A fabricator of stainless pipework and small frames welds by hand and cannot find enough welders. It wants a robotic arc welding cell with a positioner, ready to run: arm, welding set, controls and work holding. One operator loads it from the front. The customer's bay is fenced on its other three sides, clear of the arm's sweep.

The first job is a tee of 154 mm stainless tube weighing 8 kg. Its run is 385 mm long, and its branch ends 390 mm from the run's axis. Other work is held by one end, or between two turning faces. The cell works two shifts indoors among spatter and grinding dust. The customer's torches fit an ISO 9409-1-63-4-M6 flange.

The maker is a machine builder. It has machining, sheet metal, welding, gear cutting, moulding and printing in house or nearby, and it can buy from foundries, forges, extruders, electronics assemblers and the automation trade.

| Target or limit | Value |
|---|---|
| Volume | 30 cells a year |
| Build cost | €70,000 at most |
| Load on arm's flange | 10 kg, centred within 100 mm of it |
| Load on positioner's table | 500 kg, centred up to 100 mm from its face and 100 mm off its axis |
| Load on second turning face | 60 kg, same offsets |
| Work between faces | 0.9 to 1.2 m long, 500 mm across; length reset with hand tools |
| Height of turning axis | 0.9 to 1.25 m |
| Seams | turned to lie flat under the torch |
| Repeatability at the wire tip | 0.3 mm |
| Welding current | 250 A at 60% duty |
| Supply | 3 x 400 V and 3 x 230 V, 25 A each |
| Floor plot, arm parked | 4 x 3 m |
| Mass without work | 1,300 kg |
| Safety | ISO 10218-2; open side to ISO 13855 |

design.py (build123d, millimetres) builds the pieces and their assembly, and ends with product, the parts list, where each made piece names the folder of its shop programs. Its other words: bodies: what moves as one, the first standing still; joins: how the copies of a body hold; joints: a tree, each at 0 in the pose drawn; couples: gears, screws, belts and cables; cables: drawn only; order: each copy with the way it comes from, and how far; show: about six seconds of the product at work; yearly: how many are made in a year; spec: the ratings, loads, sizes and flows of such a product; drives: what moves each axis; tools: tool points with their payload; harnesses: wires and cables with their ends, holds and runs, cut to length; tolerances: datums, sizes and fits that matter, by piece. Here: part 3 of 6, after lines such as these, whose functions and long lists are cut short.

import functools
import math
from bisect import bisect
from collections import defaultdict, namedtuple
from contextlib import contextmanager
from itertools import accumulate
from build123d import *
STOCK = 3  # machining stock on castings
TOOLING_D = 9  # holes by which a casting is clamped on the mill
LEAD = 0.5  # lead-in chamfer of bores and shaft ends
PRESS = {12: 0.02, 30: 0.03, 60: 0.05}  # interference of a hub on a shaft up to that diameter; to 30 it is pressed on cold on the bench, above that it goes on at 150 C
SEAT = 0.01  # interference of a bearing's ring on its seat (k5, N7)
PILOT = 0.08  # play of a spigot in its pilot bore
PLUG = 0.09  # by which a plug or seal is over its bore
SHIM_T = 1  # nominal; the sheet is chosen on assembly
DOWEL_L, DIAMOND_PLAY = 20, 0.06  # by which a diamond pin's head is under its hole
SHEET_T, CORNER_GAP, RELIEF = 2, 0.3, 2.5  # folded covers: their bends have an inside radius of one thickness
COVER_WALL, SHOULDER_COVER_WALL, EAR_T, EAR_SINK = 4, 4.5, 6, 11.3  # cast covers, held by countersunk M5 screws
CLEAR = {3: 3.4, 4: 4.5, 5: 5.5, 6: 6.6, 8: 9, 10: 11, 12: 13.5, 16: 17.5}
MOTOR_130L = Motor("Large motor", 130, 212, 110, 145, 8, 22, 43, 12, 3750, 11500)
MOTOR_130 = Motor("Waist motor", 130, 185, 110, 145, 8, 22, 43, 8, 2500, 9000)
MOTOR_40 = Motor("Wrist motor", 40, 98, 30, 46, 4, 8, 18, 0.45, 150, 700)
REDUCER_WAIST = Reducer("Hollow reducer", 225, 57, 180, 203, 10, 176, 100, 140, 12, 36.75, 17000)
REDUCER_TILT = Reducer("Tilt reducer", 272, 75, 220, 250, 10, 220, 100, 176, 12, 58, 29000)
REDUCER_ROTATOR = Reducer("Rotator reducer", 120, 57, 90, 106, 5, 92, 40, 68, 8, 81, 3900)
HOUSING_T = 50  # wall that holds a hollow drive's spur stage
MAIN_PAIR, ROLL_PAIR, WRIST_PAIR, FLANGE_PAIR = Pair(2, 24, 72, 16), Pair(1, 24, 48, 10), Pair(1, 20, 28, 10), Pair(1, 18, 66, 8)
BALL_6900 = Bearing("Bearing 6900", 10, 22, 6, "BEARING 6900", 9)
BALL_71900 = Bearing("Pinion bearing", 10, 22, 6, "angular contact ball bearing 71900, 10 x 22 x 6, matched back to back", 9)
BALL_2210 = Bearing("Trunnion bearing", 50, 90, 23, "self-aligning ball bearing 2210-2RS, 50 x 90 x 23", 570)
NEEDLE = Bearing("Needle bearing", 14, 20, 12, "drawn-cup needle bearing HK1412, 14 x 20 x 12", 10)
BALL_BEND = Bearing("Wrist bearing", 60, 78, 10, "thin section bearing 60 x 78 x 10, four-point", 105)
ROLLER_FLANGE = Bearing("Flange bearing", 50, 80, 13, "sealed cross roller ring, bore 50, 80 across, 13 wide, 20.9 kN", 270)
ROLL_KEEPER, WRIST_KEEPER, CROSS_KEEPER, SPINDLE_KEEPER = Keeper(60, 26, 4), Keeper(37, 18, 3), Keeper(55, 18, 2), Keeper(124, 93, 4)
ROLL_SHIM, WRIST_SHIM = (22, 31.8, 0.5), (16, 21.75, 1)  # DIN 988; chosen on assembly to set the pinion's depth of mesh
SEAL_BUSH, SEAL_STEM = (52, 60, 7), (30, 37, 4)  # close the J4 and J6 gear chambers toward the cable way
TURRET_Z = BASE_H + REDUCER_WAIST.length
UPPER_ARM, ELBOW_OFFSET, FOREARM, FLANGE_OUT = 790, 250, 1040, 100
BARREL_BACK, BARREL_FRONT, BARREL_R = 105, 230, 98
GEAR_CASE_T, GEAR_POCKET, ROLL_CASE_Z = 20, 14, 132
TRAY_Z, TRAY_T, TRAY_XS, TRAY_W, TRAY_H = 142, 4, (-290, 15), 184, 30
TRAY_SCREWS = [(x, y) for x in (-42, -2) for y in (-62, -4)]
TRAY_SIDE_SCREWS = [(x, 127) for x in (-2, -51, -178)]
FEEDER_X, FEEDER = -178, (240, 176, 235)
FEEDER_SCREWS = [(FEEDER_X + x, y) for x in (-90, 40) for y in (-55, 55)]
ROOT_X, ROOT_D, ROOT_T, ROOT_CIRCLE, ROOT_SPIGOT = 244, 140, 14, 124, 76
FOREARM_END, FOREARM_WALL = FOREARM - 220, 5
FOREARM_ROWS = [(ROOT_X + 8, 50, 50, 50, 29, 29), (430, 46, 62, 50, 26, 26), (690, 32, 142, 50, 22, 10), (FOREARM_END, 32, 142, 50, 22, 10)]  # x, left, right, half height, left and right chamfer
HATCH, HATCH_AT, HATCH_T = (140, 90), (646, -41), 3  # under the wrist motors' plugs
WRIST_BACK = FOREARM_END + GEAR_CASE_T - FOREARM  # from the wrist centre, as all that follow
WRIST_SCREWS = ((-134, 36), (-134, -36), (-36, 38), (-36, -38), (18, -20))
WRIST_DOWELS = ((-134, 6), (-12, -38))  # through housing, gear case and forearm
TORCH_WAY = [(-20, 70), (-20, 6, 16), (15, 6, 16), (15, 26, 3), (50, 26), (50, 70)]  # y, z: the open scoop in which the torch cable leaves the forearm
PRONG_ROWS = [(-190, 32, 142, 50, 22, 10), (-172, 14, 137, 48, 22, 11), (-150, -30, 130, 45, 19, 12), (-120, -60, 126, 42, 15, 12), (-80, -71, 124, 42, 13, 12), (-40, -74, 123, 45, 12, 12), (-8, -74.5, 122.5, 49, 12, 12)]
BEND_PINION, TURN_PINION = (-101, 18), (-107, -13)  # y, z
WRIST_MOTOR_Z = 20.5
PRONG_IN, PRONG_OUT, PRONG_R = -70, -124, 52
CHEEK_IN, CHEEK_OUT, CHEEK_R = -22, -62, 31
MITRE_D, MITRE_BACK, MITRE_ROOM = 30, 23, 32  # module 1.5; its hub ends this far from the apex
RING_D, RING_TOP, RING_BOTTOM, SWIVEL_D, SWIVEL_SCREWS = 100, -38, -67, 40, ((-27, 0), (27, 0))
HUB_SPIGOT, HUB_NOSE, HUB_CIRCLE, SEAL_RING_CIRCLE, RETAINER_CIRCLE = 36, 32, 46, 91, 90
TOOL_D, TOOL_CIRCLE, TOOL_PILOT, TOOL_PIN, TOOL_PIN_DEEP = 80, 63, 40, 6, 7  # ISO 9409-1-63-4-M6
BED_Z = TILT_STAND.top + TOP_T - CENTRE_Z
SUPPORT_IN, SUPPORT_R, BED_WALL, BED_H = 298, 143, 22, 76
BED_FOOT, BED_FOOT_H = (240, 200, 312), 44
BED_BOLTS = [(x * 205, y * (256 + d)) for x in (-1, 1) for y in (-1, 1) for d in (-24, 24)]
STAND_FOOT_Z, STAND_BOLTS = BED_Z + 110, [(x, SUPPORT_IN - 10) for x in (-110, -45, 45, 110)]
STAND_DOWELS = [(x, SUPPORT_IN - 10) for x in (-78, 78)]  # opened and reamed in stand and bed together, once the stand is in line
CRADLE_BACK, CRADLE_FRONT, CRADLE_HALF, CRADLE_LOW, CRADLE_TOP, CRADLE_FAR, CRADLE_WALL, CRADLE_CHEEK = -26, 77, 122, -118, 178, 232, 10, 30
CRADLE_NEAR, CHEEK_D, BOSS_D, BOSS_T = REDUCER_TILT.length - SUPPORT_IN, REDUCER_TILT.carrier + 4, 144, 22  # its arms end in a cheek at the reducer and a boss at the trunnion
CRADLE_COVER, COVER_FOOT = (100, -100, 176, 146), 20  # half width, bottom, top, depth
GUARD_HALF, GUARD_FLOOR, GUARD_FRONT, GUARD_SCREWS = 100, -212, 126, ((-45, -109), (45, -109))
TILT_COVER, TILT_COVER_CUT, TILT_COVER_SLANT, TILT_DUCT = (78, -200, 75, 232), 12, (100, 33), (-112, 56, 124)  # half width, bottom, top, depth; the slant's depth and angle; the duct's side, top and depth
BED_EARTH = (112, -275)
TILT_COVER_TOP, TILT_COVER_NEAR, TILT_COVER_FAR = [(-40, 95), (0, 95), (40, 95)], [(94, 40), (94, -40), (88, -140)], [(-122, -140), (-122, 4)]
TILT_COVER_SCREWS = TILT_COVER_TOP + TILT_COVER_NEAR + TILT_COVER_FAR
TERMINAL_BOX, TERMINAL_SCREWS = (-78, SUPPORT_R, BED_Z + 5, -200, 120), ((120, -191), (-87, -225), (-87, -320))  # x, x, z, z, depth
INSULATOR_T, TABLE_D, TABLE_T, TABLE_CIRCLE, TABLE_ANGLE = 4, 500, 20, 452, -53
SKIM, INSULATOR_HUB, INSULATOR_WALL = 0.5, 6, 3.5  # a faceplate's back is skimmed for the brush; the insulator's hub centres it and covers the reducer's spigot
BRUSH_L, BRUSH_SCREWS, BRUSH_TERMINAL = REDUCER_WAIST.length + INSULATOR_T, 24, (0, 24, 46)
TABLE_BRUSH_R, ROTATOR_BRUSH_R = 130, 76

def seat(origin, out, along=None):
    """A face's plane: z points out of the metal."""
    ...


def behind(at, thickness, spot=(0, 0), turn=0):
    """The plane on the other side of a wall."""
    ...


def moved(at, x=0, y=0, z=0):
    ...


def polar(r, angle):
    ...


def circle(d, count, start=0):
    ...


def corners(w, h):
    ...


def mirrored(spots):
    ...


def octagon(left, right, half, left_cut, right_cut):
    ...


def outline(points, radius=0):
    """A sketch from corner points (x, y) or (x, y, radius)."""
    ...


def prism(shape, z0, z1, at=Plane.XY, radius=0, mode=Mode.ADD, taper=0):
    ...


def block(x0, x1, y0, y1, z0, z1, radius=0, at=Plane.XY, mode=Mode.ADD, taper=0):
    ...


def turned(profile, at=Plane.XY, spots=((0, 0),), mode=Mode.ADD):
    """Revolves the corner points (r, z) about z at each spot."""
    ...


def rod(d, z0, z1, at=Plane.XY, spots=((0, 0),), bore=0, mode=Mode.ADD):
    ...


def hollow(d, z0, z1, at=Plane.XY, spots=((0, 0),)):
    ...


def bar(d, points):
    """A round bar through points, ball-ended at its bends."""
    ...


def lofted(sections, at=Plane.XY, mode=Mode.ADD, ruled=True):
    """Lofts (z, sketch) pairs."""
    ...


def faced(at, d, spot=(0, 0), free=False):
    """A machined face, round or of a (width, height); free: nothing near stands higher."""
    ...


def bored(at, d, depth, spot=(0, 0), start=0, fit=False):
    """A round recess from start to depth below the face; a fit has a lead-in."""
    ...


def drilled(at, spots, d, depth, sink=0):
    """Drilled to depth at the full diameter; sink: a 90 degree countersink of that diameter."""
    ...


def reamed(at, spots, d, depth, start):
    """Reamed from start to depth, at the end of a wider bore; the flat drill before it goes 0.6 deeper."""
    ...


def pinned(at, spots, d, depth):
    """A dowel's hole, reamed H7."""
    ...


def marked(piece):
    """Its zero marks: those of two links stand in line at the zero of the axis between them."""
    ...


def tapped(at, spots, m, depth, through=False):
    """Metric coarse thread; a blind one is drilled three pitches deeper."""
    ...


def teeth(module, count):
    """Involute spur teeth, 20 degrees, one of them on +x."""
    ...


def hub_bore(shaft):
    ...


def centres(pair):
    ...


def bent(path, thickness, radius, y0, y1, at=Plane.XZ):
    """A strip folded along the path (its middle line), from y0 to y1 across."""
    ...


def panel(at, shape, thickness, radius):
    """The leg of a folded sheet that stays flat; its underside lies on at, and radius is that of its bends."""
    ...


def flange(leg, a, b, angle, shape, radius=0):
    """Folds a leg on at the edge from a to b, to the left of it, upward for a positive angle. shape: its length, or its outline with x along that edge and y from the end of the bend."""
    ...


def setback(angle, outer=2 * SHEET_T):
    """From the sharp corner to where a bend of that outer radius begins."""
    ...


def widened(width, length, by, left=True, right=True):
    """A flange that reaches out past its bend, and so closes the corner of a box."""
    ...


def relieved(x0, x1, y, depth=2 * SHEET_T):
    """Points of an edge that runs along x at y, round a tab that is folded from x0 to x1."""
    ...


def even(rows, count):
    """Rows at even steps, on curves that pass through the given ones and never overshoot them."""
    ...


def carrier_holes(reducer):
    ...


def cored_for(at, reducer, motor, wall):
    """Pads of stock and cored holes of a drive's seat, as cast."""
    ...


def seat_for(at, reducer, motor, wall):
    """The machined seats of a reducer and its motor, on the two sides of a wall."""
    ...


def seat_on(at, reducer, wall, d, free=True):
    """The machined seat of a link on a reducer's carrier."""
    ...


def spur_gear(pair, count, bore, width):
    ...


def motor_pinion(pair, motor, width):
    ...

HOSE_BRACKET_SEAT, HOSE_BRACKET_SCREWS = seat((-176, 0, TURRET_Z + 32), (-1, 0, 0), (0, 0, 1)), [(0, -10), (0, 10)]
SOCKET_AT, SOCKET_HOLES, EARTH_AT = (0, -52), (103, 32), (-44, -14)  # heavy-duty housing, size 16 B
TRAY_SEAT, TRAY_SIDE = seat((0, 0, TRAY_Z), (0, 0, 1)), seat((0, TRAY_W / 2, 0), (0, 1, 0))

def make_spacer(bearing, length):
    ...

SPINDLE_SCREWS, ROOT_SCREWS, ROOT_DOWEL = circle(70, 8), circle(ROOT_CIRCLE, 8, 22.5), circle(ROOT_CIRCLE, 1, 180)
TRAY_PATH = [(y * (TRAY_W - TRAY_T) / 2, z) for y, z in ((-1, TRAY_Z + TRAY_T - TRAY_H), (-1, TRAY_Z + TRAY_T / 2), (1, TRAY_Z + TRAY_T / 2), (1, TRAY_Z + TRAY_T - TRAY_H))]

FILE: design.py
def make_feeder_tray():
    with BuildPart() as tray:
        bent(TRAY_PATH, TRAY_T, TRAY_T, *TRAY_XS, Plane.YZ)
        hollow(CLEAR[8], 0, TRAY_T, TRAY_SEAT, TRAY_SCREWS + FEEDER_SCREWS)
        tapped(TRAY_SIDE, mirrored(TRAY_SIDE_SCREWS), 6, TRAY_T, through=True)
    return tray.part


FEEDER_WIRE_Z = ELBOW_OFFSET - TRAY_Z - TRAY_T

def make_feeder_case():
    length, width, high = FEEDER
    side = [(-length / 2, 0), (70, 0), (70, 128), (length / 2, 166), (length / 2, high), (-length / 2, high)]
    with BuildPart() as case:
        prism(side, -width / 2, width / 2, Plane.XZ, radius=4)
        prism([(3 - length / 2, 12), (67, 12), (67, 130), (length / 2 - 3, 168), (length / 2 - 3, high - 3), (3 - length / 2, high - 3)], 3 - width / 2, width / 2 - 3, Plane.XZ, mode=Mode.SUBTRACT)
        block(-length / 2 - 8, -length / 2, 16 - width / 2, width / 2 - 16, 14, high - 30, radius=3)  # rear panel
        for x in (-105, 72):
            block(x - 9, x + 9, 30, 62, high, high + 7)  # hinges of the lid
        for z in (180, 212):
            rod(10, 0, 16, seat((length / 2, 60, z), (1, 0, 0)))
        hollow(8, 0, 11, spots=[(x - FEEDER_X, y) for x, y in FEEDER_SCREWS])
        hollow(12, -140, 80, Plane.YZ, [(0, FEEDER_WIRE_Z)])
    return case.part


def make_feeder_drive():
    with BuildPart() as drive:
        block(-80, 60, -16, -4, 12, 170, radius=3)
        rod(40, -12, 6, Plane.XZ, [(x, FEEDER_WIRE_Z + z) for x in (-40, 20) for z in (-20.6, 20.6)])  # feed and pressure rolls
        block(-66, 46, -5, 12, FEEDER_WIRE_Z + 44, FEEDER_WIRE_Z + 56)  # pressure arm
        rod(18, FEEDER_WIRE_Z + 56, FEEDER_WIRE_Z + 100, spots=[(-10, 1)])
        block(-50, 30, -66, -16, 64, 140, radius=6)  # worm gear
        rod(58, 138, 226, spots=[(-10, -50)])  # motor
        rod(12, -150, -62, Plane.YZ, [(0, FEEDER_WIRE_Z)])
        rod(12, 42, 72, Plane.YZ, [(0, FEEDER_WIRE_Z)])
        rod(34, 70, 84, Plane.YZ, [(0, FEEDER_WIRE_Z)])
    return drive.part


# ---------------------------------------------------------------- arm: forearm and wrist (x along the roll axis)
WRIST_MOTORS = [(y + math.sqrt(centres(WRIST_PAIR) ** 2 - (side * WRIST_MOTOR_Z - z) ** 2), side * WRIST_MOTOR_Z) for (y, z), side in ((BEND_PINION, 1), (TURN_PINION, -1))]
WRIST_MOTOR_TURNS = (90, 0)
WRIST_SECTION = octagon(*FOREARM_ROWS[-1][1:])
PAIR_BACK = WRIST_KEEPER.t + 2 * BALL_71900.width  # a pinion's two thrust bearings end this deep in the housing
NEEDLE_DEPTH, PINION_STUB = 146, 12  # its needle bearing begins this deep, close behind the teeth; its wheel's end stands out this far
HATCH_SEAT, HATCH_SCREWS = seat((*HATCH_AT, -FOREARM_ROWS[-1][3]), (0, 0, -1)), corners(HATCH[0] - 12, HATCH[1] - 12)


def forearm_casting():
    def sections(rows, wall):
        return [(x, outline(octagon(left - wall, right - wall, half - wall, a - wall * 0.6, b - wall * 0.6), 8 - wall)) for x, left, right, half, a, b in rows]
    end = FOREARM_ROWS[-1][1:]
    window = [(-106, -42), (-46, -42), (-46, -27), (2, -27), (2, -10), (17, -4), (17, 24), (8, 32), (-24, 32), (-30, 27), (-46, 27), (-46, 42), (-106, 42)]
    with BuildPart() as casting:
        lofted(sections([*FOREARM_ROWS[:-1], (FOREARM_END + STOCK, *end)], 0), Plane.YZ)
        turned([(0, ROOT_X - STOCK), (ROOT_D / 2, ROOT_X - STOCK), (ROOT_D / 2, ROOT_X + ROOT_T, 2), (0, ROOT_X + ROOT_T)], Plane.YZ)
        lofted(sections([(ROOT_X + ROOT_T + 2, *FOREARM_ROWS[0][1:]), *FOREARM_ROWS[1:-1], (FOREARM_END - 16, *end)], FOREARM_WALL), Plane.YZ, Mode.SUBTRACT)
        hollow(68, ROOT_X - STOCK, ROOT_X + 20, Plane.YZ)
        prism(window, FOREARM_END - 20, FOREARM_END + STOCK, Plane.YZ, 2, Mode.SUBTRACT)
        prism(TORCH_WAY, FOREARM_END - 18, FOREARM_END + STOCK, Plane.YZ, mode=Mode.SUBTRACT)
        prism(corners(*HATCH), -8, -2, HATCH_SEAT, 6)
        prism(corners(HATCH[0] - 22, HATCH[1] - 22), -8, 0, HATCH_SEAT, 10, Mode.SUBTRACT)
    return casting.part


def make_forearm():
    root, mouth = behind(Plane.YZ, -ROOT_X), Plane.YZ.offset(FOREARM_END)
    with BuildPart() as forearm:
        add(forearm_casting())
        faced(root, ROOT_D + 4, free=True)
        bored(root, ROOT_SPIGOT, 4.5, fit=True)
        tapped(root, ROOT_SCREWS, 6, ROOT_T, through=True)
        pinned(root, ROOT_DOWEL, 5, DOWEL_L / 2)
        faced(mouth, 206, (-55, 0), free=True)
        tapped(mouth, WRIST_SCREWS, 5, 11.5)
        pinned(mouth, WRIST_DOWELS, 5, 11)
        tapped(HATCH_SEAT, HATCH_SCREWS, 4, 8, through=True)
    return forearm.part


def make_forearm_hatch():
    with BuildPart() as hatch:
        prism(corners(*HATCH), 0, HATCH_T, radius=6)
        hollow(CLEAR[4], 0, HATCH_T, spots=HATCH_SCREWS)
    return hatch.part


def make_wrist_gear_case():
    top, bottom = Plane.XY.offset(GEAR_CASE_T), seat((0, 0, 0), (0, 0, -1))
    with BuildPart() as case:
        prism(WRIST_SECTION, 0, GEAR_CASE_T, radius=8)
        prism(TORCH_WAY, 0, GEAR_CASE_T, mode=Mode.SUBTRACT)
        drilled(top, WRIST_SCREWS, CLEAR[5], GEAR_CASE_T)
        pinned(bottom, mirrored(WRIST_DOWELS), 5, GEAR_CASE_T)
        tapped(bottom, [(WRIST_BRACKET_Y, -8), (WRIST_BRACKET_Y, 8)], 4, 9)
        for shaft, motor, turn in zip((BEND_PINION, TURN_PINION), WRIST_MOTORS, WRIST_MOTOR_TURNS):
            bored(top, 33, GEAR_POCKET, shaft)
            bored(top, 25, GEAR_CASE_T, motor)
            bored(bottom, MOTOR_40.pilot, 3, mirrored([motor])[0], fit=True)
            tapped(moved(bottom, *mirrored([motor])[0]), mirrored(circle(MOTOR_40.circle, 2, 45 + turn)), 4, 9.5)
    return case.part


def make_wrist_pinion():
    return motor_pinion(WRIST_PAIR, MOTOR_40, WRIST_PAIR.width)


def make_wrist_wheel():
    return spur_gear(WRIST_PAIR, WRIST_PAIR.wheel, hub_bore(BALL_6900.bore + SEAT), WRIST_PAIR.width)


def make_hypoid_pinion(tip):
    """It ends at tip from the wrist centre; its teeth are not drawn."""
    stub, shank, shoulder = (BALL_71900.bore + SEAT) / 2, NEEDLE.bore / 2, PINION_STUB + PAIR_BACK
    head, length = PINION_STUB + NEEDLE_DEPTH + NEEDLE.width + 2, PINION_STUB - WRIST_BACK + tip
    with BuildPart() as pinion:
        turned([(0, 0), (stub, 0), (stub, shoulder), (shank, shoulder), (shank, head), (shank - 0.1, head + 1), (shank - 0.1, length - 3), (shank - 1, length), (0, length)])
    return pinion.part


def make_wrist_collar():
    return make_spacer(BALL_71900, 2 + WRIST_KEEPER.t)


def make_wrist_keeper():  # one plate for both pinions
    with BuildPart() as keeper:
        rod(WRIST_KEEPER.d - 0.8, 0, WRIST_KEEPER.t, spots=(BEND_PINION, TURN_PINION))
        hollow(WRIST_KEEPER.bore, 0, WRIST_KEEPER.t, spots=(BEND_PINION, TURN_PINION))
    return keeper.part


HUB_SCREWS = [polar(HUB_CIRCLE / 2, a) for a in (30, 150, 210, 330)]
HUB_BACK = BALL_BEND.width - PRONG_IN  # along the bend axis, to the right
WEB_BACK = HUB_BACK + 8
UPRIGHT_Y, UPRIGHT_FLOOR = -centres(FLANGE_PAIR), -42
CROSS_BEARINGS, UPRIGHT_BEARINGS = (MITRE_BACK - UPRIGHT_Y, WEB_BACK - BALL_6900.width), (UPRIGHT_FLOOR, -MITRE_BACK - BALL_6900.width)


def make_cross_spacer():
    return make_spacer(BALL_6900, CROSS_BEARINGS[1] - CROSS_BEARINGS[0] - BALL_6900.width)


def make_upright_spacer():
    return make_spacer(BALL_6900, UPRIGHT_BEARINGS[1] - UPRIGHT_BEARINGS[0] - BALL_6900.width)


def make_cross_keeper():
    with BuildPart() as keeper:
        rod(CROSS_KEEPER.d, 0, CROSS_KEEPER.t, bore=CROSS_KEEPER.bore)
        hollow(CLEAR[5], 0, CROSS_KEEPER.t, spots=HUB_SCREWS)
    return keeper.part


def make_bend_ring_shim():  # sets the backlash
    with BuildPart() as shim:
        rod(65, 0, SHIM_T, bore=HUB_NOSE + 0.2)
        hollow(CLEAR[5], 0, SHIM_T, spots=HUB_SCREWS)
    return shim.part


BEND_AXIS = Plane((0, 0, 0), x_dir=(1, 0, 0), z_dir=(0, -1, 0))  # z: how far to the right, y up
PRONG_INSIDE, PRONG_OUTSIDE = behind(BEND_AXIS, PRONG_IN), moved(BEND_AXIS, z=-PRONG_OUT)
WRIST_COVER_SCREWS, WRIST_COVER_PORTS, WRIST_COVER_T = circle(93, 4, 45), circle(64, 2), 6
BODY_PORTS = [seat((35, -36, 0), (1, 0, 0)), seat((-RING_D / 2 - 1, 0, -48.5), (-1, 0, 0))]  # fill and drain of J6's gears


def wrist_housing_casting():
    flange_face = PRONG_ROWS[0][0]
    with BuildPart() as casting:
        prism(WRIST_SECTION, WRIST_BACK - STOCK, flange_face, Plane.YZ, radius=8)
        lofted([(x, outline(octagon(*row), 8)) for x, *row in even(PRONG_ROWS, 10)], Plane.YZ, ruled=False)
        turned([(0, -PRONG_OUT), (PRONG_R, -PRONG_OUT, 1.5), (PRONG_R, -PRONG_IN - STOCK), (0, -PRONG_IN - STOCK)], BEND_AXIS)
        turned([(0, -PRONG_OUT), (42, -PRONG_OUT), (41, HUB_BACK + 3), (36, HUB_BACK + 3), (36, 50), (0, 50)], BEND_AXIS, mode=Mode.SUBTRACT)
        prism(TORCH_WAY, WRIST_BACK - STOCK, -120, Plane.YZ, mode=Mode.SUBTRACT)
        lofted([(x, outline([(-80, -half), (y, -half), (y, half), (-80, half)], 6)) for x, y, half in ((WRIST_BACK - STOCK, -28, 25), (-128, -64, 22))], Plane.YZ, Mode.SUBTRACT)  # grease chamber
        for y, z in WRIST_SCREWS:  # pockets for the screws; the outer ones are open to the side
            block(y - 6.5 - 20 * (y < -100), y + 6.5 + 20 * (y > 0), *sorted((z - math.copysign(6.5, z), math.copysign(70, z))), flange_face, flange_face + 50, 6, Plane.YZ, Mode.SUBTRACT)
    return casting.part


def make_wrist_housing():
    back = behind(Plane.YZ, -WRIST_BACK)
    with BuildPart() as housing:
        add(wrist_housing_casting())
        faced(back, 206, (-55, 0), free=True)
        drilled(back, mirrored(WRIST_SCREWS), CLEAR[5], 10)
        pinned(back, mirrored(WRIST_DOWELS), 5, 10)
        for spot in mirrored([BEND_PINION, TURN_PINION]):
            bored(back, WRIST_KEEPER.d, WRIST_KEEPER.t, spot)
            bored(back, BALL_71900.d - SEAT, PAIR_BACK + WRIST_SHIM[2], spot, WRIST_KEEPER.t, fit=True)
            bored(back, NEEDLE.d + 0.5, NEEDLE_DEPTH, spot, PAIR_BACK + WRIST_SHIM[2])  # the needle bearing passes freely to its seat
            reamed(back, [spot], NEEDLE.d - PRESS[30], NEEDLE_DEPTH + NEEDLE.width - 0.6, NEEDLE_DEPTH)
        drilled(moved(back, z=-NEEDLE_DEPTH - NEEDLE.width), mirrored([BEND_PINION, TURN_PINION]), 17, 14)
        faced(PRONG_INSIDE, 2 * PRONG_R + 4)
        bored(PRONG_INSIDE, BALL_BEND.d - SEAT, BALL_BEND.width, fit=True)
        tapped(PRONG_INSIDE, circle(SEAL_RING_CIRCLE, 4, 45), 4, 7.5)
        tapped(PRONG_OUTSIDE, WRIST_COVER_SCREWS, 4, 7.5)
        marked("Wrist housing")
    return housing.part


def make_wrist_cover():
    with BuildPart() as cover:
        rod(2 * PRONG_R, 0, WRIST_COVER_T)
        drilled(Plane.XY.offset(WRIST_COVER_T), WRIST_COVER_SCREWS, CLEAR[4], WRIST_COVER_T, sink=9)
        tapped(Plane.XY.offset(WRIST_COVER_T), WRIST_COVER_PORTS, 6, WRIST_COVER_T, through=True)  # fill and drain
    return cover.part


def make_seal_ring():  # holds the wrist bearing's outer ring
    with BuildPart() as ring:
        turned([(36.5, 0), (PRONG_R, 0), (PRONG_R, 5.5), (PRONG_R - LEAD, 6), (38.5, 6), (38, 5.5), (38, 2), (36.5, 2)])
        drilled(Plane.XY.offset(6), circle(SEAL_RING_CIRCLE, 4, 45), CLEAR[4], 6, sink=9)
    return ring.part


def make_wrist_hub():  # holds both bearings of the cross shaft; its nose centres the bend ring gear
    face, bearing, tip = -CHEEK_OUT, -PRONG_IN, WEB_BACK - 0.2
    journal, bore, spigot, nose = (BALL_BEND.bore + SEAT) / 2, (BALL_6900.d - SEAT) / 2, (HUB_SPIGOT - PILOT / 2) / 2, (HUB_NOSE - SEAT) / 2
    with BuildPart() as hub:
        turned([(10.3, face - 3), (spigot - LEAD, face - 3), (spigot, face - 2.5), (spigot, face), (33, face), (33, bearing), (journal, bearing), (journal, HUB_BACK - LEAD), (journal - LEAD, HUB_BACK),
                (nose, HUB_BACK), (nose, tip - LEAD), (nose - LEAD, tip), (bore + LEAD, tip), (bore, tip - LEAD), (bore, CROSS_BEARINGS[0]), (10.3, CROSS_BEARINGS[0])])
        drilled(Plane.XY.offset(HUB_BACK), HUB_SCREWS, CLEAR[5], HUB_BACK - face)
    return hub.part


def make_bend_ring_gear():
    """Along the bend axis; its teeth are not drawn."""
    back, teeth_z = HUB_BACK + SHIM_T, -BEND_PINION[0] - 7.5
    with BuildPart() as gear:
        turned([(HUB_NOSE / 2, back), (32.5, back), (32.5, back + 4), (40, back + 4), (40, teeth_z), (28.5, teeth_z), (28.5, WEB_BACK), (HUB_NOSE / 2, WEB_BACK)])
        hollow(CLEAR[5], back, WEB_BACK, spots=HUB_SCREWS)
    return gear.part


JOURNAL, GEAR_BORE = (BALL_6900.bore + SEAT) / 2, hub_bore(BALL_6900.bore + SEAT) / 2  # radii
MITRE_TOE, CROSS_END = 10, WEB_BACK + 10  # a shaft ends this far from the mitres' apex


def make_turn_ring_gear():
    teeth_z = -TURN_PINION[0] - 7.5
    with BuildPart() as gear:
        turned([(GEAR_BORE, WEB_BACK), (6.8, WEB_BACK), (6.8, teeth_z - 4), (23, teeth_z - 4), (23, teeth_z), (14, teeth_z), (14, CROSS_END), (GEAR_BORE, CROSS_END)])
    return gear.part


def make_cross_shaft():
    start = MITRE_TOE - UPRIGHT_Y
    with BuildPart() as shaft:
        turned([(0, start), (4.5, start), (JOURNAL, start + LEAD), (JOURNAL, CROSS_END - LEAD), (4.5, CROSS_END), (0, CROSS_END)])
    return shaft.part


def make_bevel_gear():
    """From the point where the two axes meet; its teeth, 8 wide, are not drawn."""
    heel, toe = MITRE_D / 2, MITRE_TOE - 0.6
    with BuildPart() as gear:
        turned([(GEAR_BORE, toe + 0.2), (toe, toe + 0.2), (heel, heel + 0.2), (heel - 1, heel + 1.2), (9, heel + 1.2), (9, MITRE_BACK - 1), (6.8, MITRE_BACK - 1), (6.8, MITRE_BACK), (GEAR_BORE, MITRE_BACK)])
    return gear.part


FLANGE_GEAR_HUB, FLANGE_GEAR_BORE = 56, 44
GEAR_Z = RING_BOTTOM + ROLLER_FLANGE.width + 2


def make_upright_shaft():  # the pinion of the flange
    with BuildPart() as shaft:
        prism(teeth(FLANGE_PAIR.module, FLANGE_PAIR.pinion), GEAR_Z, GEAR_Z + FLANGE_PAIR.width)
        turned([(0, GEAR_Z + 1), (6.8, GEAR_Z + 1), (6.8, UPRIGHT_FLOOR), (JOURNAL, UPRIGHT_FLOOR), (JOURNAL, -MITRE_TOE - LEAD), (4.5, -MITRE_TOE), (0, -MITRE_TOE)])
    return shaft.part


def wrist_body_casting():
    with BuildPart() as casting:
        turned([(17, RING_TOP), (RING_D / 2 - 7, RING_TOP, 8), (RING_D / 2, RING_TOP - 13, 12), (RING_D / 2, RING_BOTTOM - STOCK), (30, RING_BOTTOM - STOCK), (30, RING_TOP - 8), (17, RING_TOP - 8)])
        side = [(40, RING_BOTTOM + 4, 9), (41, RING_TOP - 2, 30), (33.5, -16, 60), (CHEEK_R + 0.5, CHEEK_R, CHEEK_R - 2)]
        with BuildPart() as cheek:
            prism(side + [(-x, *rest) for x, *rest in side[::-1]], -CHEEK_IN, -CHEEK_OUT + STOCK, BEND_AXIS)
            fillet(cheek.faces().sort_by(Axis.Y)[-1].edges(), 8)
        hollow(60, RING_BOTTOM - STOCK, RING_TOP - 8)
        for at in BODY_PORTS:
            rod(12, -9, 0, at)
    return casting.part


def make_wrist_body():
    under, cheek = seat((0, 0, RING_BOTTOM), (0, 0, -1)), moved(BEND_AXIS, z=-CHEEK_OUT)
    crown = seat((0, UPRIGHT_Y, CHEEK_R), (0, 0, 1))
    with BuildPart() as body:
        add(wrist_body_casting())
        faced(cheek, 124, (0, -12), free=True)
        bored(cheek, HUB_SPIGOT, 3.5, fit=True)
        bored(cheek, MITRE_ROOM, 14, start=3.5)
        tapped(cheek, HUB_SCREWS, 5, 13.5)
        faced(under, RING_D + 4, free=True)
        bored(under, ROLLER_FLANGE.d - SEAT, ROLLER_FLANGE.width, fit=True)
        bored(under, FLANGE_PAIR.module * (FLANGE_PAIR.wheel + 4), ROLLER_FLANGE.width + 11, start=ROLLER_FLANGE.width)
        bored(under, SWIVEL_D, RING_TOP - RING_BOTTOM + 0.5, start=ROLLER_FLANGE.width + 11)
        tapped(under, circle(RETAINER_CIRCLE, 6), 4, 10.5)
        tapped(Plane.XY.offset(RING_TOP), SWIVEL_SCREWS, 3, 5, through=True)
        bored(crown, MITRE_ROOM, CHEEK_R + MITRE_BACK, fit=True)
        bored(crown, BALL_6900.d - SEAT, CHEEK_R - UPRIGHT_FLOOR, start=CHEEK_R + MITRE_BACK, fit=True)
        bored(crown, 20.6, CHEEK_R - GEAR_Z + 1, start=CHEEK_R - UPRIGHT_FLOOR)
        for at in BODY_PORTS:
            tapped(at, [(0, 0)], 6, 22, through=True)
        marked("Wrist body")
    return body.part


def make_bore_plug():
    r = (MITRE_ROOM + PLUG) / 2
    with BuildPart() as plug:
        turned([(0, -4), (r, -4), (r, -10), (r - 1.5, -10), (r - 1.5, -5.5), (0, -5.5)])
    return plug.part


def make_flange_gear():
    with BuildPart() as gear:
        prism(teeth(FLANGE_PAIR.module, FLANGE_PAIR.wheel), GEAR_Z, GEAR_Z + FLANGE_PAIR.width)
        rod(FLANGE_GEAR_HUB, GEAR_Z - 2, GEAR_Z)
        hollow(hub_bore(FLANGE_GEAR_BORE), GEAR_Z - 2, GEAR_Z + FLANGE_PAIR.width)
    return gear.part


def make_tool_flange():
    top, face, journal, seal = GEAR_Z + FLANGE_PAIR.width, -FLANGE_OUT, (ROLLER_FLANGE.bore + SEAT) / 2, SEAL_STEM[1] / 2
    with BuildPart() as piece:
        turned([(16.5, face + 6), (TOOL_PILOT / 2, face + 6), (TOOL_PILOT / 2, face + LEAD), (TOOL_PILOT / 2 + LEAD, face), (TOOL_D / 2 - LEAD, face), (TOOL_D / 2, face + LEAD), (TOOL_D / 2, face + 20), (28, face + 20),
                (28, RING_BOTTOM), (journal, RING_BOTTOM), (journal, GEAR_Z - 2.5), (journal - LEAD, GEAR_Z - 2), (22, GEAR_Z - 2), (22, top - LEAD), (21.5, top),
                (seal + LEAD, top), (seal, top - LEAD), (seal, top - SEAL_STEM[2]), (16.5, top - SEAL_STEM[2])])
        tapped(seat((0, 0, face), (0, 0, -1)), circle(TOOL_CIRCLE, 4, 45), 6, 10)
        pinned(seat((0, 0, face), (0, 0, -1)), circle(TOOL_CIRCLE, 1), TOOL_PIN, TOOL_PIN_DEEP)
        marked("Tool flange")
    return piece.part


def make_flange_retainer():
    with BuildPart() as ring:
        turned([(32, 0), (RING_D / 2 - 1, 0), (RING_D / 2 - 1, 10), (RING_D / 2 - 2, 11), (35.5, 11), (35, 10.5), (35, 5), (32, 5)])
        drilled(Plane.XY.offset(11), circle(RETAINER_CIRCLE, 6), CLEAR[4], 11)
        marked("Flange retainer")
    return ring.part


TORCH_BEND, TORCH_NOZZLE = (0, 0, -368), (-13, 0, -398)


def make_torch_mount():
    with BuildPart() as mount:
        turned([(0, 4 - FLANGE_OUT), (spigot := (TOOL_PILOT - PILOT / 2) / 2, 4 - FLANGE_OUT), (spigot, -FLANGE_OUT), (43, -FLANGE_OUT), (43, -166), (16, -166), (16, -214), (0, -214)])
        hollow(CLEAR[6], -166, -FLANGE_OUT, spots=circle(TOOL_CIRCLE, 4, 45))
        hollow(11, -166, -FLANGE_OUT - 12, spots=circle(TOOL_CIRCLE, 4, 45))
        pinned(Plane.XY.offset(-FLANGE_OUT), circle(TOOL_CIRCLE, 1), TOOL_PIN, 6)
    return mount.part


def make_torch_swivel():  # takes the twist of J6 out of the torch cable
    stem = SEAL_STEM[0] / 2
    with BuildPart() as swivel:
        turned([(2, RING_TOP + 2), (21.5, RING_TOP + 2), (21.5, RING_TOP), (SWIVEL_D / 2 - PILOT, RING_TOP), (SWIVEL_D / 2 - PILOT, RING_TOP - 5), (stem, RING_TOP - 5), (stem, 7 - FLANGE_OUT), (stem - 1, 4 - FLANGE_OUT), (2, 4 - FLANGE_OUT)])
        for x, _ in SWIVEL_SCREWS:
            block(x - 8, x + 8, -6, 6, RING_TOP, RING_TOP + 2, radius=3)
        hollow(CLEAR[3], RING_TOP, RING_TOP + 2, spots=SWIVEL_SCREWS)
    return swivel.part


def make_torch_boot():
    with BuildPart() as boot:
        turned([(16, -166), (43, -166), (43, -186, 5), (16, -186)])
    return boot.part


def make_torch_neck():
    with BuildPart() as neck:
        turned([(0, -214), (20, -214), (20, -236), (23, -238), (23, -250), (12, -256), (0, -256)])
        bar(22, [(0, 0, -250), TORCH_BEND, TORCH_NOZZLE])
    return neck.part


def make_torch_nozzle():
    way = Vector(TORCH_NOZZLE) - Vector(TORCH_BEND)
    with BuildPart() as nozzle:
        turned([(0, 0), (13, 0), (13, 42), (9.5, 62), (7.5, 62), (7.5, 30), (3, 30), (3, 60), (0.6, 62), (0.6, 74), (0, 74)], Plane(TORCH_NOZZLE, z_dir=way))
    return nozzle.part


# ---------------------------------------------------------------- what the harnesses are tied to
TIE_SCREW, TIE_H, STRIP_T, STRIP_W = [(-10, 0)], 9, 3, 30
STRIP_SCREWS = [(-7, 0), (7, 0)]
LOOP_Y = -220  # plane of the brackets that hold the loops at J2 and J3
TIE_SEATS = {"Turret": [seat((36, -8, 578), (-1, 0, 0), (0, 0, 1)), seat((6, -132, TURRET_Z + HOUSING_T), (0, 0, 1), (0, -1, 0))],
             "Upper arm": [seat((x, 0, -209), (0, 0, -1)) for x in (320, 520)],
             "Bed": [seat((-86, -SUPPORT_IN - HOUSING_T, -44), (0, -1, 0), (0, 0, 1))],
             "Cradle": [seat((CRADLE_FRONT - HOUSING_T, -56, -44), (-1, 0, 0), (0, -1, 0))],
             "Rotator stand top": [seat((-152, 260, 0), (0, 0, 1), (0, 1, 0))]}
BASE_BRACKET_SCREWS = [(32, -12), (46, -12)]
SHOULDER_BRACKET_X, SHOULDER_BRACKET_Z = 78, 395
SHOULDER_BRACKET_SCREWS = [(SHOULDER_BRACKET_X + x, -112) for x, _ in STRIP_SCREWS]
ELBOW_BRACKET_SEAT = seat((184, -BARREL_R, 236), (0, -1, 0))
TAIL_BRACKET_Y, WRIST_BRACKET_Y = -56, -37
HOSE_D, CLIP_T, CLIP_AT, HOSE_BRACKET_CLIP = 26, 2, (24, 0, 16), (104, 0, 22 + STRIP_T)  # the hose lies at CLIP_AT from its clip's screw


def make_tie_mount():
    """The bundle lies along x on its bridge."""
    with BuildPart() as mount:
        block(-17, 17, -7, 7, 0, 3, radius=2)
        block(-2, 15, -5, 5, 3, TIE_H)
        block(2, 11, -7, 7, 3, 6, mode=Mode.SUBTRACT)
        hollow(CLEAR[5], 0, 3, spots=TIE_SCREW)
    return mount.part


def make_hose_clip():  # DIN 3016, rubber lined; the hose lies along y
    x, _, z = CLIP_AT
    with BuildPart() as clip:
        prism([(-10, -10, 5), (x, -10), (x, 10), (-10, 10, 5)], 0, CLIP_T)
        rod(2 * z - 0.4, -10, 10, Plane.XZ, [(x, z)], bore=HOSE_D)
        hollow(CLEAR[8], 0, CLIP_T)
    return clip.part


def strip(path, width, holes, d):
    """A bent strip whose foot lies on z = 0, with its holes in the foot."""
    with BuildPart() as piece:
        bent(path, STRIP_T, STRIP_T, -width / 2, width / 2)
        hollow(d, 0, STRIP_T, spots=holes)
    return piece.part


FOOT = STRIP_T / 2
STRIPS = {"Base cable bracket": ([(38, FOOT), (0, FOOT), (0, 142)], 20, [(16, 0), (30, 0)], CLEAR[4]),
          "Shoulder cable bracket": ([(-12, FOOT), (-112 - LOOP_Y, FOOT), (-112 - LOOP_Y, 64)], STRIP_W, [(0, x) for x, _ in STRIP_SCREWS], CLEAR[5]),
          "Elbow cable bracket": ([(-10, FOOT), (16, FOOT), (16, -BARREL_R - LOOP_Y), (64, -BARREL_R - LOOP_Y)], STRIP_W, [(0, x) for x, _ in STRIP_SCREWS], CLEAR[5]),
          "Tail cable bracket": ([(-8, FOOT), (13, FOOT), (13, 24), (32, 24), (32, 52)], 28, [(0, -8), (0, 8)], CLEAR[4]),
          "Wrist cable bracket": ([(-6, FOOT), (13, FOOT), (13, 230)], 28, [(0, -8), (0, 8)], CLEAR[4]),
          "Hose bracket": ([(-10, FOOT), (20, FOOT), (42, HOSE_BRACKET_CLIP[2] - FOOT), (HOSE_BRACKET_CLIP[0] + 14, HOSE_BRACKET_CLIP[2] - FOOT)], 36, HOSE_BRACKET_SCREWS, CLEAR[5])}


def make_hose_bracket():
    with BuildPart() as piece:
        add(strip(*STRIPS["Hose bracket"]))
        hollow(CLEAR[8], -STRIP_T, 0, moved(Plane.XY, *HOSE_BRACKET_CLIP))
    return piece.part


def make_base_cable_bracket():
    return strip(*STRIPS["Base cable bracket"])


def make_shoulder_cable_bracket():
    return strip(*STRIPS["Shoulder cable bracket"])


def make_elbow_cable_bracket():
    return strip(*STRIPS["Elbow cable bracket"])


def make_wrist_cable_bracket():
    return strip(*STRIPS["Wrist cable bracket"])


def make_tail_cable_bracket():
    return strip(*STRIPS["Tail cable bracket"])


# ---------------------------------------------------------------- positioner, from the point where its axes cross
TILT_SEAT = seat((0, -SUPPORT_IN, 0), (0, 1, 0), (0, 0, -1))
SUPPORT_FACE = seat((0, -SUPPORT_IN - HOUSING_T, 0), (0, -1, 0))  # local y up
TABLE_SEAT = seat((CRADLE_FRONT, 0, 0), (1, 0, 0), (0, 0, 1))  # the motor lies above the axis
TABLE_BRUSH = seat((CRADLE_FRONT, 0, 0), (1, 0, 0), (0, -1, 0))  # and the brush below it
CRADLE_REAR = seat((CRADLE_BACK, 0, 0), (-1, 0, 0), (0, -1, 0))  # local y up
CRADLE_COVER_SCREWS = [(side * (CRADLE_COVER[0] + 11), z) for side in (-1, 1) for z in (-50, 140)]
TRUNNION_SEAT = seat((0, CRADLE_FAR, 0), (0, 1, 0))
TRUNNION_Y, TRUNNION_SPIGOT, TRUNNION_SCREWS = SUPPORT_IN + 14, 50, circle(86, 6)
BED_OUT = SUPPORT_IN + HOUSING_T
TRUNNION_END, STAND_SOLE_Z, STAND_BACK = TRUNNION_Y + BALL_2210.width + 1, STAND_FOOT_Z + SHIM_T, seat((0, BED_OUT - 2, 0), (0, 1, 0))
COUPLING_STEM, COUPLING_IN, COUPLING_SCREW, COUPLING_TERMINAL = 22, CRADLE_FAR - 36, [(0, 58)], (44, 0, BED_OUT + 32)


def support_outline(foot):
    return [(-SUPPORT_R, foot), (SUPPORT_R, foot), (SUPPORT_R, SUPPORT_R, SUPPORT_R - 1), (-SUPPORT_R, SUPPORT_R, SUPPORT_R - 1)]


def bed_casting():
    reach, y0, y1 = BED_FOOT
    low = BED_Z + BED_H
    wall = [(1 - BED_OUT, BED_Z), (BED_OUT, BED_Z), (BED_OUT, STAND_FOOT_Z), (235, STAND_FOOT_Z, 60), (120, low, 300), (-190, low, 110), (-SUPPORT_IN + 12, -205, 60), (-SUPPORT_IN, -130), (1 - BED_OUT, -130)]
    with BuildPart() as casting:
        prism(support_outline(BED_Z), SUPPORT_IN, BED_OUT, Plane.XZ)
        block(-104, 104, BED_Z + 24, -190, SUPPORT_IN, SUPPORT_IN + 30, 20, Plane.XZ, Mode.SUBTRACT)
        for x in (-SUPPORT_R, SUPPORT_R - BED_WALL):
            prism(wall, x, x + BED_WALL, Plane.YZ)
        block(-SUPPORT_R, SUPPORT_R, SUPPORT_IN - 26, BED_OUT, STAND_FOOT_Z - 31, STAND_FOOT_Z + STOCK)
        block(-SUPPORT_R, SUPPORT_R, BED_OUT - 20, BED_OUT, BED_Z, STAND_FOOT_Z)
        for x, y in corners(2, 2):
            side = [(x * (SUPPORT_R - 4), BED_Z - STOCK), (x * reach, BED_Z - STOCK), (x * reach, BED_Z + BED_FOOT_H, 9), (x * (SUPPORT_R - 4), BED_Z + BED_FOOT_H)]
            prism(side, *sorted((y * y0, y * y1)), Plane.XZ)
        cored_for(TILT_SEAT, REDUCER_TILT, MOTOR_130L, HOUSING_T)
    return casting.part


def make_bed():
    sole, plateau = seat((0, 0, BED_Z), (0, 0, -1)), seat((0, 0, STAND_FOOT_Z), (0, 0, 1))
    with BuildPart() as bed:
        add(bed_casting())
        for x, y in corners(BED_FOOT[0] + SUPPORT_R, BED_FOOT[1] + BED_FOOT[2]):
            faced(sole, 160, (x, y), free=True)
        drilled(sole, BED_BOLTS, CLEAR[16], BED_FOOT_H)
        faced(plateau, 304, (0, SUPPORT_IN + 12), free=True)
        tapped(plateau, STAND_BOLTS, 12, 21)
        pinned(plateau, STAND_DOWELS, 8, 18)
        seat_for(TILT_SEAT, REDUCER_TILT, MOTOR_130L, HOUSING_T)
        tapped(SUPPORT_FACE, [*TILT_COVER_SCREWS, *TERMINAL_SCREWS, BED_EARTH], 5, 12)
        tapped(TIE_SEATS["Bed"][0], TIE_SCREW, 5, 10.5)
        drilled(sole, corners(2 * SUPPORT_R - BED_WALL, 180), TOOLING_D, BED_H + 4)
        drilled(SUPPORT_FACE, [(-55, -218), (90, -218)], TOOLING_D, 20)
        marked("Bed")
    return bed.part


def trunnion_stand_casting():
    with BuildPart() as casting:
        prism(support_outline(STAND_SOLE_Z), 2 - BED_OUT, -SUPPORT_IN - 8, Plane.XZ)
        prism([(x * 0.86, z * 0.86 if z > 0 else z + 30, 118 if z > 0 else 12) for x, z, *_ in support_outline(STAND_FOOT_Z)], -SUPPORT_IN - 32, -SUPPORT_IN - 8, Plane.XZ, mode=Mode.SUBTRACT)
        rod(124, 2 - BED_OUT, -SUPPORT_IN - 8, Plane.XZ)
        block(-SUPPORT_R, SUPPORT_R, SUPPORT_IN - 26, BED_OUT - 2, STAND_SOLE_Z - STOCK, STAND_FOOT_Z + 22)
        hollow(80, -BED_OUT, -SUPPORT_IN, Plane.XZ)
    return casting.part


def make_trunnion_stand():
    sole = seat((0, 0, STAND_SOLE_Z), (0, 0, -1))
    with BuildPart() as stand:
        add(trunnion_stand_casting())
        bored(STAND_BACK, BALL_2210.d - SEAT, BED_OUT - 2 - TRUNNION_Y, fit=True)
        faced(sole, 304, (0, -SUPPORT_IN - 12), free=True)
        drilled(sole, mirrored(STAND_BOLTS), CLEAR[12], 22 - SHIM_T)
        pinned(sole, mirrored(STAND_DOWELS), 8, 22 - SHIM_T)
        drilled(STAND_BACK, [(x, y + 90) for x, y in corners(180, 130)], TOOLING_D, 16)
        tapped(STAND_BACK, COUPLING_SCREW, 6, 10)
    return stand.part

def make_stand_shim():  # brings the trunnion stand to the height of the tilt reducer
    with BuildPart() as shim:
        block(-SUPPORT_R, SUPPORT_R, SUPPORT_IN - 26, BED_OUT - 2, 0, SHIM_T, radius=2)
        hollow(CLEAR[12], 0, SHIM_T, spots=STAND_BOLTS + STAND_DOWELS)
    return shim.part


def make_trunnion():
    shoulder, tip, spigot, journal = TRUNNION_Y - CRADLE_FAR, TRUNNION_END - CRADLE_FAR, (TRUNNION_SPIGOT - PILOT / 2) / 2, (BALL_2210.bore + SEAT) / 2
    with BuildPart() as pin:
        turned([(0, -6), (spigot - LEAD, -6), (spigot, -5.5), (spigot, 0), (54.5, 0), (55, LEAD), (55, 15), (30, 15), (30, shoulder), (journal, shoulder), (journal, tip - 1), (24, tip), (0, tip)])
        drilled(Plane.XY.offset(15), TRUNNION_SCREWS, CLEAR[10], 15)
        pinned(Plane.XY.offset(tip), [(0, 0)], COUPLING_STEM, tip + 6)
    return pin.part


def make_coupling_rotor():  # takes the welding return through the trunnion, so that no cable is twisted; along the tilt axis
    r, tight = COUPLING_STEM / 2 - 0.5, (COUPLING_STEM + PRESS[30]) / 2
    with BuildPart() as rotor:
        turned([(0, COUPLING_IN), (r, COUPLING_IN), (r, TRUNNION_END - 30), (tight, TRUNNION_END - 28), (tight, TRUNNION_END), (15, TRUNNION_END), (15, BED_OUT + 1.8), (12, BED_OUT + 1.8), (12, BED_OUT + 44), (0, BED_OUT + 44)])
        hollow(8, COUPLING_IN, COUPLING_IN + 14)
    return rotor.part


def make_coupling_stator():
    x, y, z = COUPLING_TERMINAL
    with BuildPart() as stator:
        rod(60, BED_OUT + 2, BED_OUT + 42, bore=24.1)
        block(-10, 10, 20, COUPLING_SCREW[0][1] + 10, BED_OUT - 2, BED_OUT + 6, radius=3)  # insulated torque arm
        block(20, x + 11, -11, 11, z - 16, z, radius=3)
        hollow(8, z - 14, z, spots=[(x, y)])
        hollow(CLEAR[6], BED_OUT - 2, BED_OUT + 6, spots=COUPLING_SCREW)
    return stator.part


def brush_holes(r):
    return [(-BRUSH_SCREWS, r), (BRUSH_SCREWS, r)]


def cradle_casting():
    """A housing for the table's drive, open at the back, between two hollow arms."""
    w, floor, inner = CRADLE_WALL, CRADLE_FRONT - HOUSING_T, CRADLE_COVER[0] - SHEET_T
    root = (CRADLE_BACK + 1, CRADLE_FRONT - 1, 80, 24)  # sections of the arms: back, front, half height, radius
    arms = (((2 - CRADLE_HALF, root), (CRADLE_NEAR + CRADLE_CHEEK, (-74, 88, 88, 70))), ((CRADLE_HALF - 2, root), (CRADLE_FAR - BOSS_T, (-64, 64, 64, 58))))
    across = lambda x0, x1, half, r, wall=0: outline([(x0 + wall, wall - half), (x1 - wall, wall - half), (x1 - wall, half - wall), (x0 + wall, half - wall)], r - wall)
    with BuildPart() as casting:
        prism([(-CRADLE_HALF, CRADLE_LOW, 50), (CRADLE_HALF, CRADLE_LOW, 50), (CRADLE_HALF, CRADLE_TOP, 14), (-CRADLE_HALF, CRADLE_TOP, 14)], CRADLE_BACK, CRADLE_FRONT, Plane.YZ)
        for arm in arms:
            lofted([(-y, across(*section)) for y, section in arm], Plane.XZ)
        turned([(0, -CRADLE_NEAR + STOCK), (CHEEK_D / 2, -CRADLE_NEAR + STOCK), (CHEEK_D / 2, -CRADLE_NEAR - CRADLE_CHEEK, 6), (0, -CRADLE_NEAR - CRADLE_CHEEK)], Plane.XZ)
        turned([(0, -CRADLE_FAR), (BOSS_D / 2, -CRADLE_FAR, 4), (BOSS_D / 2, BOSS_T - CRADLE_FAR, 4), (0, BOSS_T - CRADLE_FAR)], Plane.XZ)
        rod(114, -2, STOCK, TRUNNION_SEAT)
        for y, edge in ((CRADLE_NEAR + 4, CHEEK_D / 2), (CRADLE_FAR - BOSS_T, BOSS_D / 2)):  # feet on which it lies to be machined
            block(-CHEEK_D / 2 - 2, 12 - edge, -24, 24, -y - 18, -y, 4, Plane.XZ)
        block(-36, 36, 100, TABLE_BRUSH_R + 14, -20, 0, 8, TABLE_BRUSH)
        block(-inner, inner, CRADLE_LOW + 22, CRADLE_TOP - 8, CRADLE_BACK, floor, 12, Plane.YZ, Mode.SUBTRACT)
        for arm in arms:
            lofted([(-y, across(*section, w)) for y, section in arm], Plane.XZ, Mode.SUBTRACT)
        block(CRADLE_BACK + w + 2, floor, -45, 45, -CRADLE_HALF, CRADLE_HALF, 12, Plane.XZ, Mode.SUBTRACT)  # way for the cables
        hollow(76, -CRADLE_NEAR - CRADLE_CHEEK, -CRADLE_NEAR + STOCK, Plane.XZ)
        block(-22, 26, COUPLING_IN - 30, COUPLING_IN + 8, -100, -30, 12, mode=Mode.SUBTRACT)  # for the welding return
        cored_for(TABLE_SEAT, REDUCER_WAIST, MOTOR_130, HOUSING_T)
    return casting.part


def make_cradle():
    with BuildPart() as cradle:
        add(cradle_casting())
        seat_on(TILT_SEAT, REDUCER_TILT, CRADLE_CHEEK, REDUCER_TILT.carrier + 8)
        faced(TRUNNION_SEAT, 118, free=True)
        bored(TRUNNION_SEAT, TRUNNION_SPIGOT, 6.5, fit=True)
        drilled(moved(TRUNNION_SEAT, z=-6.5), [(0, 0)], COUPLING_STEM + 3, 15.5)
        tapped(TRUNNION_SEAT, TRUNNION_SCREWS, 10, 22, through=True)
        seat_for(TABLE_SEAT, REDUCER_WAIST, MOTOR_130, HOUSING_T)
        tapped(TABLE_BRUSH, brush_holes(TABLE_BRUSH_R), 6, 12)
        drilled(seat((0, CRADLE_NEAR - STOCK, 0), (0, -1, 0)), [polar(102, a) for a in (-10, 10, 135, 225)], TOOLING_D, CRADLE_CHEEK + STOCK)
        drilled(seat((CRADLE_FRONT, 0, 0), (1, 0, 0)), [(-88, -84), (88, -84), (88, 158)], TOOLING_D, HOUSING_T)
        tapped(TIE_SEATS["Cradle"][0], TIE_SCREW, 5, 10.5)
        tapped(CRADLE_REAR, [*CRADLE_COVER_SCREWS, *GUARD_SCREWS], 5, 10)
        marked("Cradle")
    return cradle.part


def lid_plane(depth):
    """The outside of a folded cover's lid, seen from within."""
    return seat((0, 0, depth), (0, 0, -1), (-1, 0, 0))


def make_cradle_cover():
    """From the cradle's back."""
    half, low, top, depth = CRADLE_COVER
    t, bend = SHEET_T, setback(90)
    x, y0, y1, deep = half - bend, low + bend, top - bend, depth - 2 * bend
    width, length = 2 * x - 2, y1 - y0 - 2
    with BuildPart() as cover:
        lid = panel(lid_plane(depth), [(1 - x, y0), (x - 1, y0), (x, y0 + 1), (x, y1 - 1), (x - 1, y1), (1 - x, y1), (-x, y1 - 1), (-x, y0 + 1)], t, t)
        for a, b in (((1 - x, y1), (x - 1, y1)), ((x - 1, y0), (1 - x, y0))):
            flange(lid, a, b, 90, widened(width, depth - bend, t + 1 - CORNER_GAP))
        for a, b in (((-x, y0 + 1), (-x, y1 - 1)), ((x, y1 - 1), (x, y0 + 1))):
            wall = flange(lid, a, b, 90, widened(length, deep, bend + 1))
            flange(wall, (-bend - 1, deep), (length + bend + 1, deep), -90, [(0, 0), (top - low, 0), (top - low, COVER_FOOT - t, 5), (0, COVER_FOOT - t, 5)])
        hollow(CLEAR[5], 0, t, spots=CRADLE_COVER_SCREWS)
    return cover.part


def make_brush_guard():
    """Keeps spatter off the return brush."""
    t, bend, top = SHEET_T, setback(90), CRADLE_COVER[1] - 2
    x0, y0, high = CRADLE_BACK - t + bend, bend - GUARD_HALF, top - GUARD_FLOOR - bend
    with BuildPart() as guard:
        floor = panel(Plane.XY.offset(GUARD_FLOOR), [(x0 + 1, y0), (GUARD_FRONT, y0), (GUARD_FRONT, GUARD_HALF, 6), (x0, GUARD_HALF), (x0, y0 + 1)], t, t)
        flange(floor, (x0, y0 + 1), (x0, GUARD_HALF), 90, widened(GUARD_HALF - y0 - 1, high, bend + 1, right=False))
        flange(floor, (GUARD_FRONT, y0), (x0 + 1, y0), 90, widened(GUARD_FRONT - x0 - 1, CRADLE_LOW - GUARD_FLOOR - bend, t + 1 - CORNER_GAP, left=False))
        hollow(CLEAR[5], 0, t, CRADLE_REAR, GUARD_SCREWS)
    return guard.part


TILT_COVER_KNEE = TILT_COVER[1] + TILT_COVER_SLANT[0] * math.tan(math.radians(TILT_COVER_SLANT[1]))  # where the slant meets the lid


def make_tilt_cover():
    """Its top, lid and slant, from the support's outer face; the sides are welded on."""
    half, low, top, depth = TILT_COVER
    t, bend, (drop, angle) = SHEET_T, setback(90), TILT_COVER_SLANT
    x, narrow, y0, y1 = half - t, half - TILT_COVER_CUT, TILT_COVER_KNEE + setback(90 - angle), top - bend
    slant = drop / math.cos(math.radians(angle)) - setback(90 - angle) - setback(angle)
    with BuildPart() as cover:
        lid = panel(lid_plane(depth), [(-x, y0), (x, y0), (x, y1 - x + narrow), (narrow, y1), (-narrow, y1), (-x, y1 - x + narrow)], t, t)
        roof = flange(lid, (-narrow, y1), (narrow, y1), 90, deep := depth - 2 * bend)
        flange(roof, (0, deep), (2 * narrow, deep), -90, [(0, 0), (2 * narrow, 0), (2 * narrow - 14, 26, 5), (14, 26, 5)])
        chin = flange(lid, (x, y0), (-x, y0), 90 - angle, slant)
        flange(chin, (0, slant), (2 * x, slant), angle, depth - drop - setback(angle) - 100)  # behind it the cover is open toward the terminal box
        hollow(CLEAR[5], 0, t, spots=TILT_COVER_TOP)
    return cover.part


def tilt_cover_side(side, sole):
    """A side with its bevel; sole: the points (y, z) of its edge on the support, from below."""
    half, low, top, depth = TILT_COVER
    y1 = top - TILT_COVER_CUT - setback(45)
    shape = [*sole, (y1, 0), (y1, depth), (TILT_COVER_KNEE, depth, 2 * SHEET_T), (low, depth - TILT_COVER_SLANT[0], 2 * SHEET_T)]
    wall = panel(seat((side * half, 0, 0), (-side, 0, 0), (0, -side, 0)), [(-side * y, *rest) for y, *rest in shape], SHEET_T, SHEET_T)
    flange(wall, *[(-side * y1, z) for z in (0, depth)[::side]], 45, TILT_COVER_CUT * math.sqrt(2) - setback(45) - SHEET_T - 0.1)
    return wall


def cover_feet(wall, spans, side):
    """Tabs (from, to, reach) that lie on the support."""
    for y0, y1, reach in spans:
        flange(wall, *sorted([(-side * y, setback(90)) for y in (y0, y1)], reverse=True), -90, [(0, 0), (y1 - y0, 0), (y1 - y0, reach, 4), (0, reach, 4)])


def make_tilt_cover_near_side():
    feet = ((-152, -128, 16), (-50, 50, 22))
    with BuildPart() as piece:
        cover_feet(tilt_cover_side(1, [(TILT_COVER[1], 0), *(p for y0, y1, _ in feet for p in relieved(y0, y1, 0))]), feet, 1)
        hollow(CLEAR[5], 0, SHEET_T, spots=TILT_COVER_NEAR)
    return piece.part


def make_tilt_cover_far_side():  # open toward the duct
    _, top, depth = TILT_DUCT
    with BuildPart() as piece:
        tilt_cover_side(-1, [(TILT_COVER[1], depth - 4), (top - 4, depth - 4, 4), (top - 4, 0)])
    return piece.part


def make_tilt_cover_duct():  # takes the cables past the motor
    x, top, depth = TILT_DUCT
    t, bend, feet = SHEET_T, setback(90), [(y - 12, y + 12, 16) for _, y in TILT_COVER_FAR]
    y0, y1, z1, reach = TILT_COVER[1] + bend, top - bend, depth - bend, -TILT_COVER[0] - x - bend
    with BuildPart() as duct:
        wall = panel(seat((x, 0, 0), (1, 0, 0)), [(y0, 0), *(p for a, b, _ in feet for p in relieved(a, b, 0)), (y1, 0), (y1, z1 - 1), (y1 - 1, z1), (y0 + 1, z1), (y0, z1 - 1)], t, t)
        cover_feet(wall, feet, -1)
        flange(wall, (y0 + 1, z1), (y1 - 1, z1), 90, widened(y1 - y0 - 2, reach, bend + 1))
        flange(wall, (y0, 0), (y0, z1 - 1), 90, widened(z1 - 1, reach, t + 1 - CORNER_GAP, left=False))
        flange(wall, (y1, z1 - 1), (y1, 0), 90, widened(z1 - 1, reach, t + 1 - CORNER_GAP, right=False))
        hollow(CLEAR[5], 0, t, spots=TILT_COVER_FAR)
    return duct.part


TERMINAL_WINDOW = seat((SUPPORT_R, (TERMINAL_BOX[2] + TERMINAL_BOX[3]) / 2, TERMINAL_BOX[4] / 2), (1, 0, 0))
TERMINAL_SOCKETS = [seat((x, TERMINAL_BOX[2] + z, TERMINAL_BOX[4]), (0, 0, 1)) for x, z in ((44, 36), (-14, 96))]
SIDE_PLATE_SCREWS, SIDE_PLATE_T, LID_SCREWS = corners(120, 96), 3, [(0, -40), (0, 40)]


def terminal_box_casting():
    x0, x1, y0, y1, depth = TERMINAL_BOX
    with BuildPart() as casting:
        block(x0, x1, y0, y1, 0, depth, radius=4)
        for x, y in TERMINAL_SCREWS:
            block(x - 10, x + 12, y - 12, y + 9, 0, 6, radius=3)
        block(x0 + 5, x1 - 8, y0 + 5, y1 - 5, 0, depth - 8, radius=4, mode=Mode.SUBTRACT)
        block(-45, 45, -45, 45, -9, 0, 14, TERMINAL_WINDOW, Mode.SUBTRACT)
        for at in TERMINAL_SOCKETS:
            block(-42, 42, -19, 19, -8, 0, 3, at, Mode.SUBTRACT)
        block(-70, 70, y1 - 6, y1, 0, 100, mode=Mode.SUBTRACT)
    return casting.part


def make_terminal_box():
    with BuildPart() as box:
        add(terminal_box_casting())
        drilled(Plane.XY.offset(6), TERMINAL_SCREWS, CLEAR[5], 6, sink=EAR_SINK)
        tapped(TERMINAL_WINDOW, SIDE_PLATE_SCREWS, 5, 8, through=True)
        for at in TERMINAL_SOCKETS:
            tapped(at, corners(*SOCKET_HOLES), 4, 8, through=True)
    return box.part


def make_terminal_plate():
    with BuildPart() as plate:
        prism(corners(137, 116), 0, SIDE_PLATE_T, radius=3)
        prism(corners(76, 66), 0, SIDE_PLATE_T, radius=6, mode=Mode.SUBTRACT)
        hollow(CLEAR[5], 0, SIDE_PLATE_T, spots=SIDE_PLATE_SCREWS)
        tapped(Plane.XY.offset(SIDE_PLATE_T), LID_SCREWS, 4, SIDE_PLATE_T, through=True)
    return plate.part


def make_terminal_lid():
    with BuildPart() as lid:
        prism(corners(100, 94), 0, 2, radius=10)
        hollow(CLEAR[4], 0, 2, spots=LID_SCREWS)
    return lid.part


HOOD_GLAND = seat((-46.5, 0, 52), (-1, 0, 0))


def make_socket_hood():
    with BuildPart() as hood:
        prism([(-46.5, 22), (46.5, 22), (46.5, 60, 8), (28, 78, 8), (-46.5, 78, 8)], -21.5, 21.5, Plane.XZ)
        rod(28, 0, 16, HOOD_GLAND)
    return hood.part


def make_return_brush():
    with BuildPart() as brush:
        block(-32, 32, -11, 11, 0, 6, radius=5)
        rod(24, 6, BRUSH_L - 12)
        block(-8, 8, -8, 8, BRUSH_L - 12, BRUSH_L)
        _, y, z = BRUSH_TERMINAL
        block(-9, 9, 0, y + 9, z - 12, z, radius=3)
        hollow(8, z - 12, z, spots=[(0, y)])
        hollow(CLEAR[6], 0, 6, spots=brush_holes(0))
    return brush.part


def insulator(reducer):
    bore, hub, top = reducer.out_pilot / 2, (reducer.out_pilot - PILOT) / 2 + INSULATOR_WALL, INSULATOR_T + INSULATOR_HUB
    with BuildPart() as disc:
        turned([(bore + LEAD, 0), (reducer.carrier / 2, 0), (reducer.carrier / 2, INSULATOR_T), (hub, INSULATOR_T), (hub, top - LEAD), (hub - LEAD, top), (bore, top), (bore, LEAD)])
        drilled(Plane.XY.offset(INSULATOR_T), carrier_holes(reducer), CLEAR[reducer.out_screw], INSULATOR_T)
    return disc.part


def make_table_insulator():
    return insulator(REDUCER_WAIST)


def make_rotator_insulator():
    return insulator(REDUCER_ROTATOR)
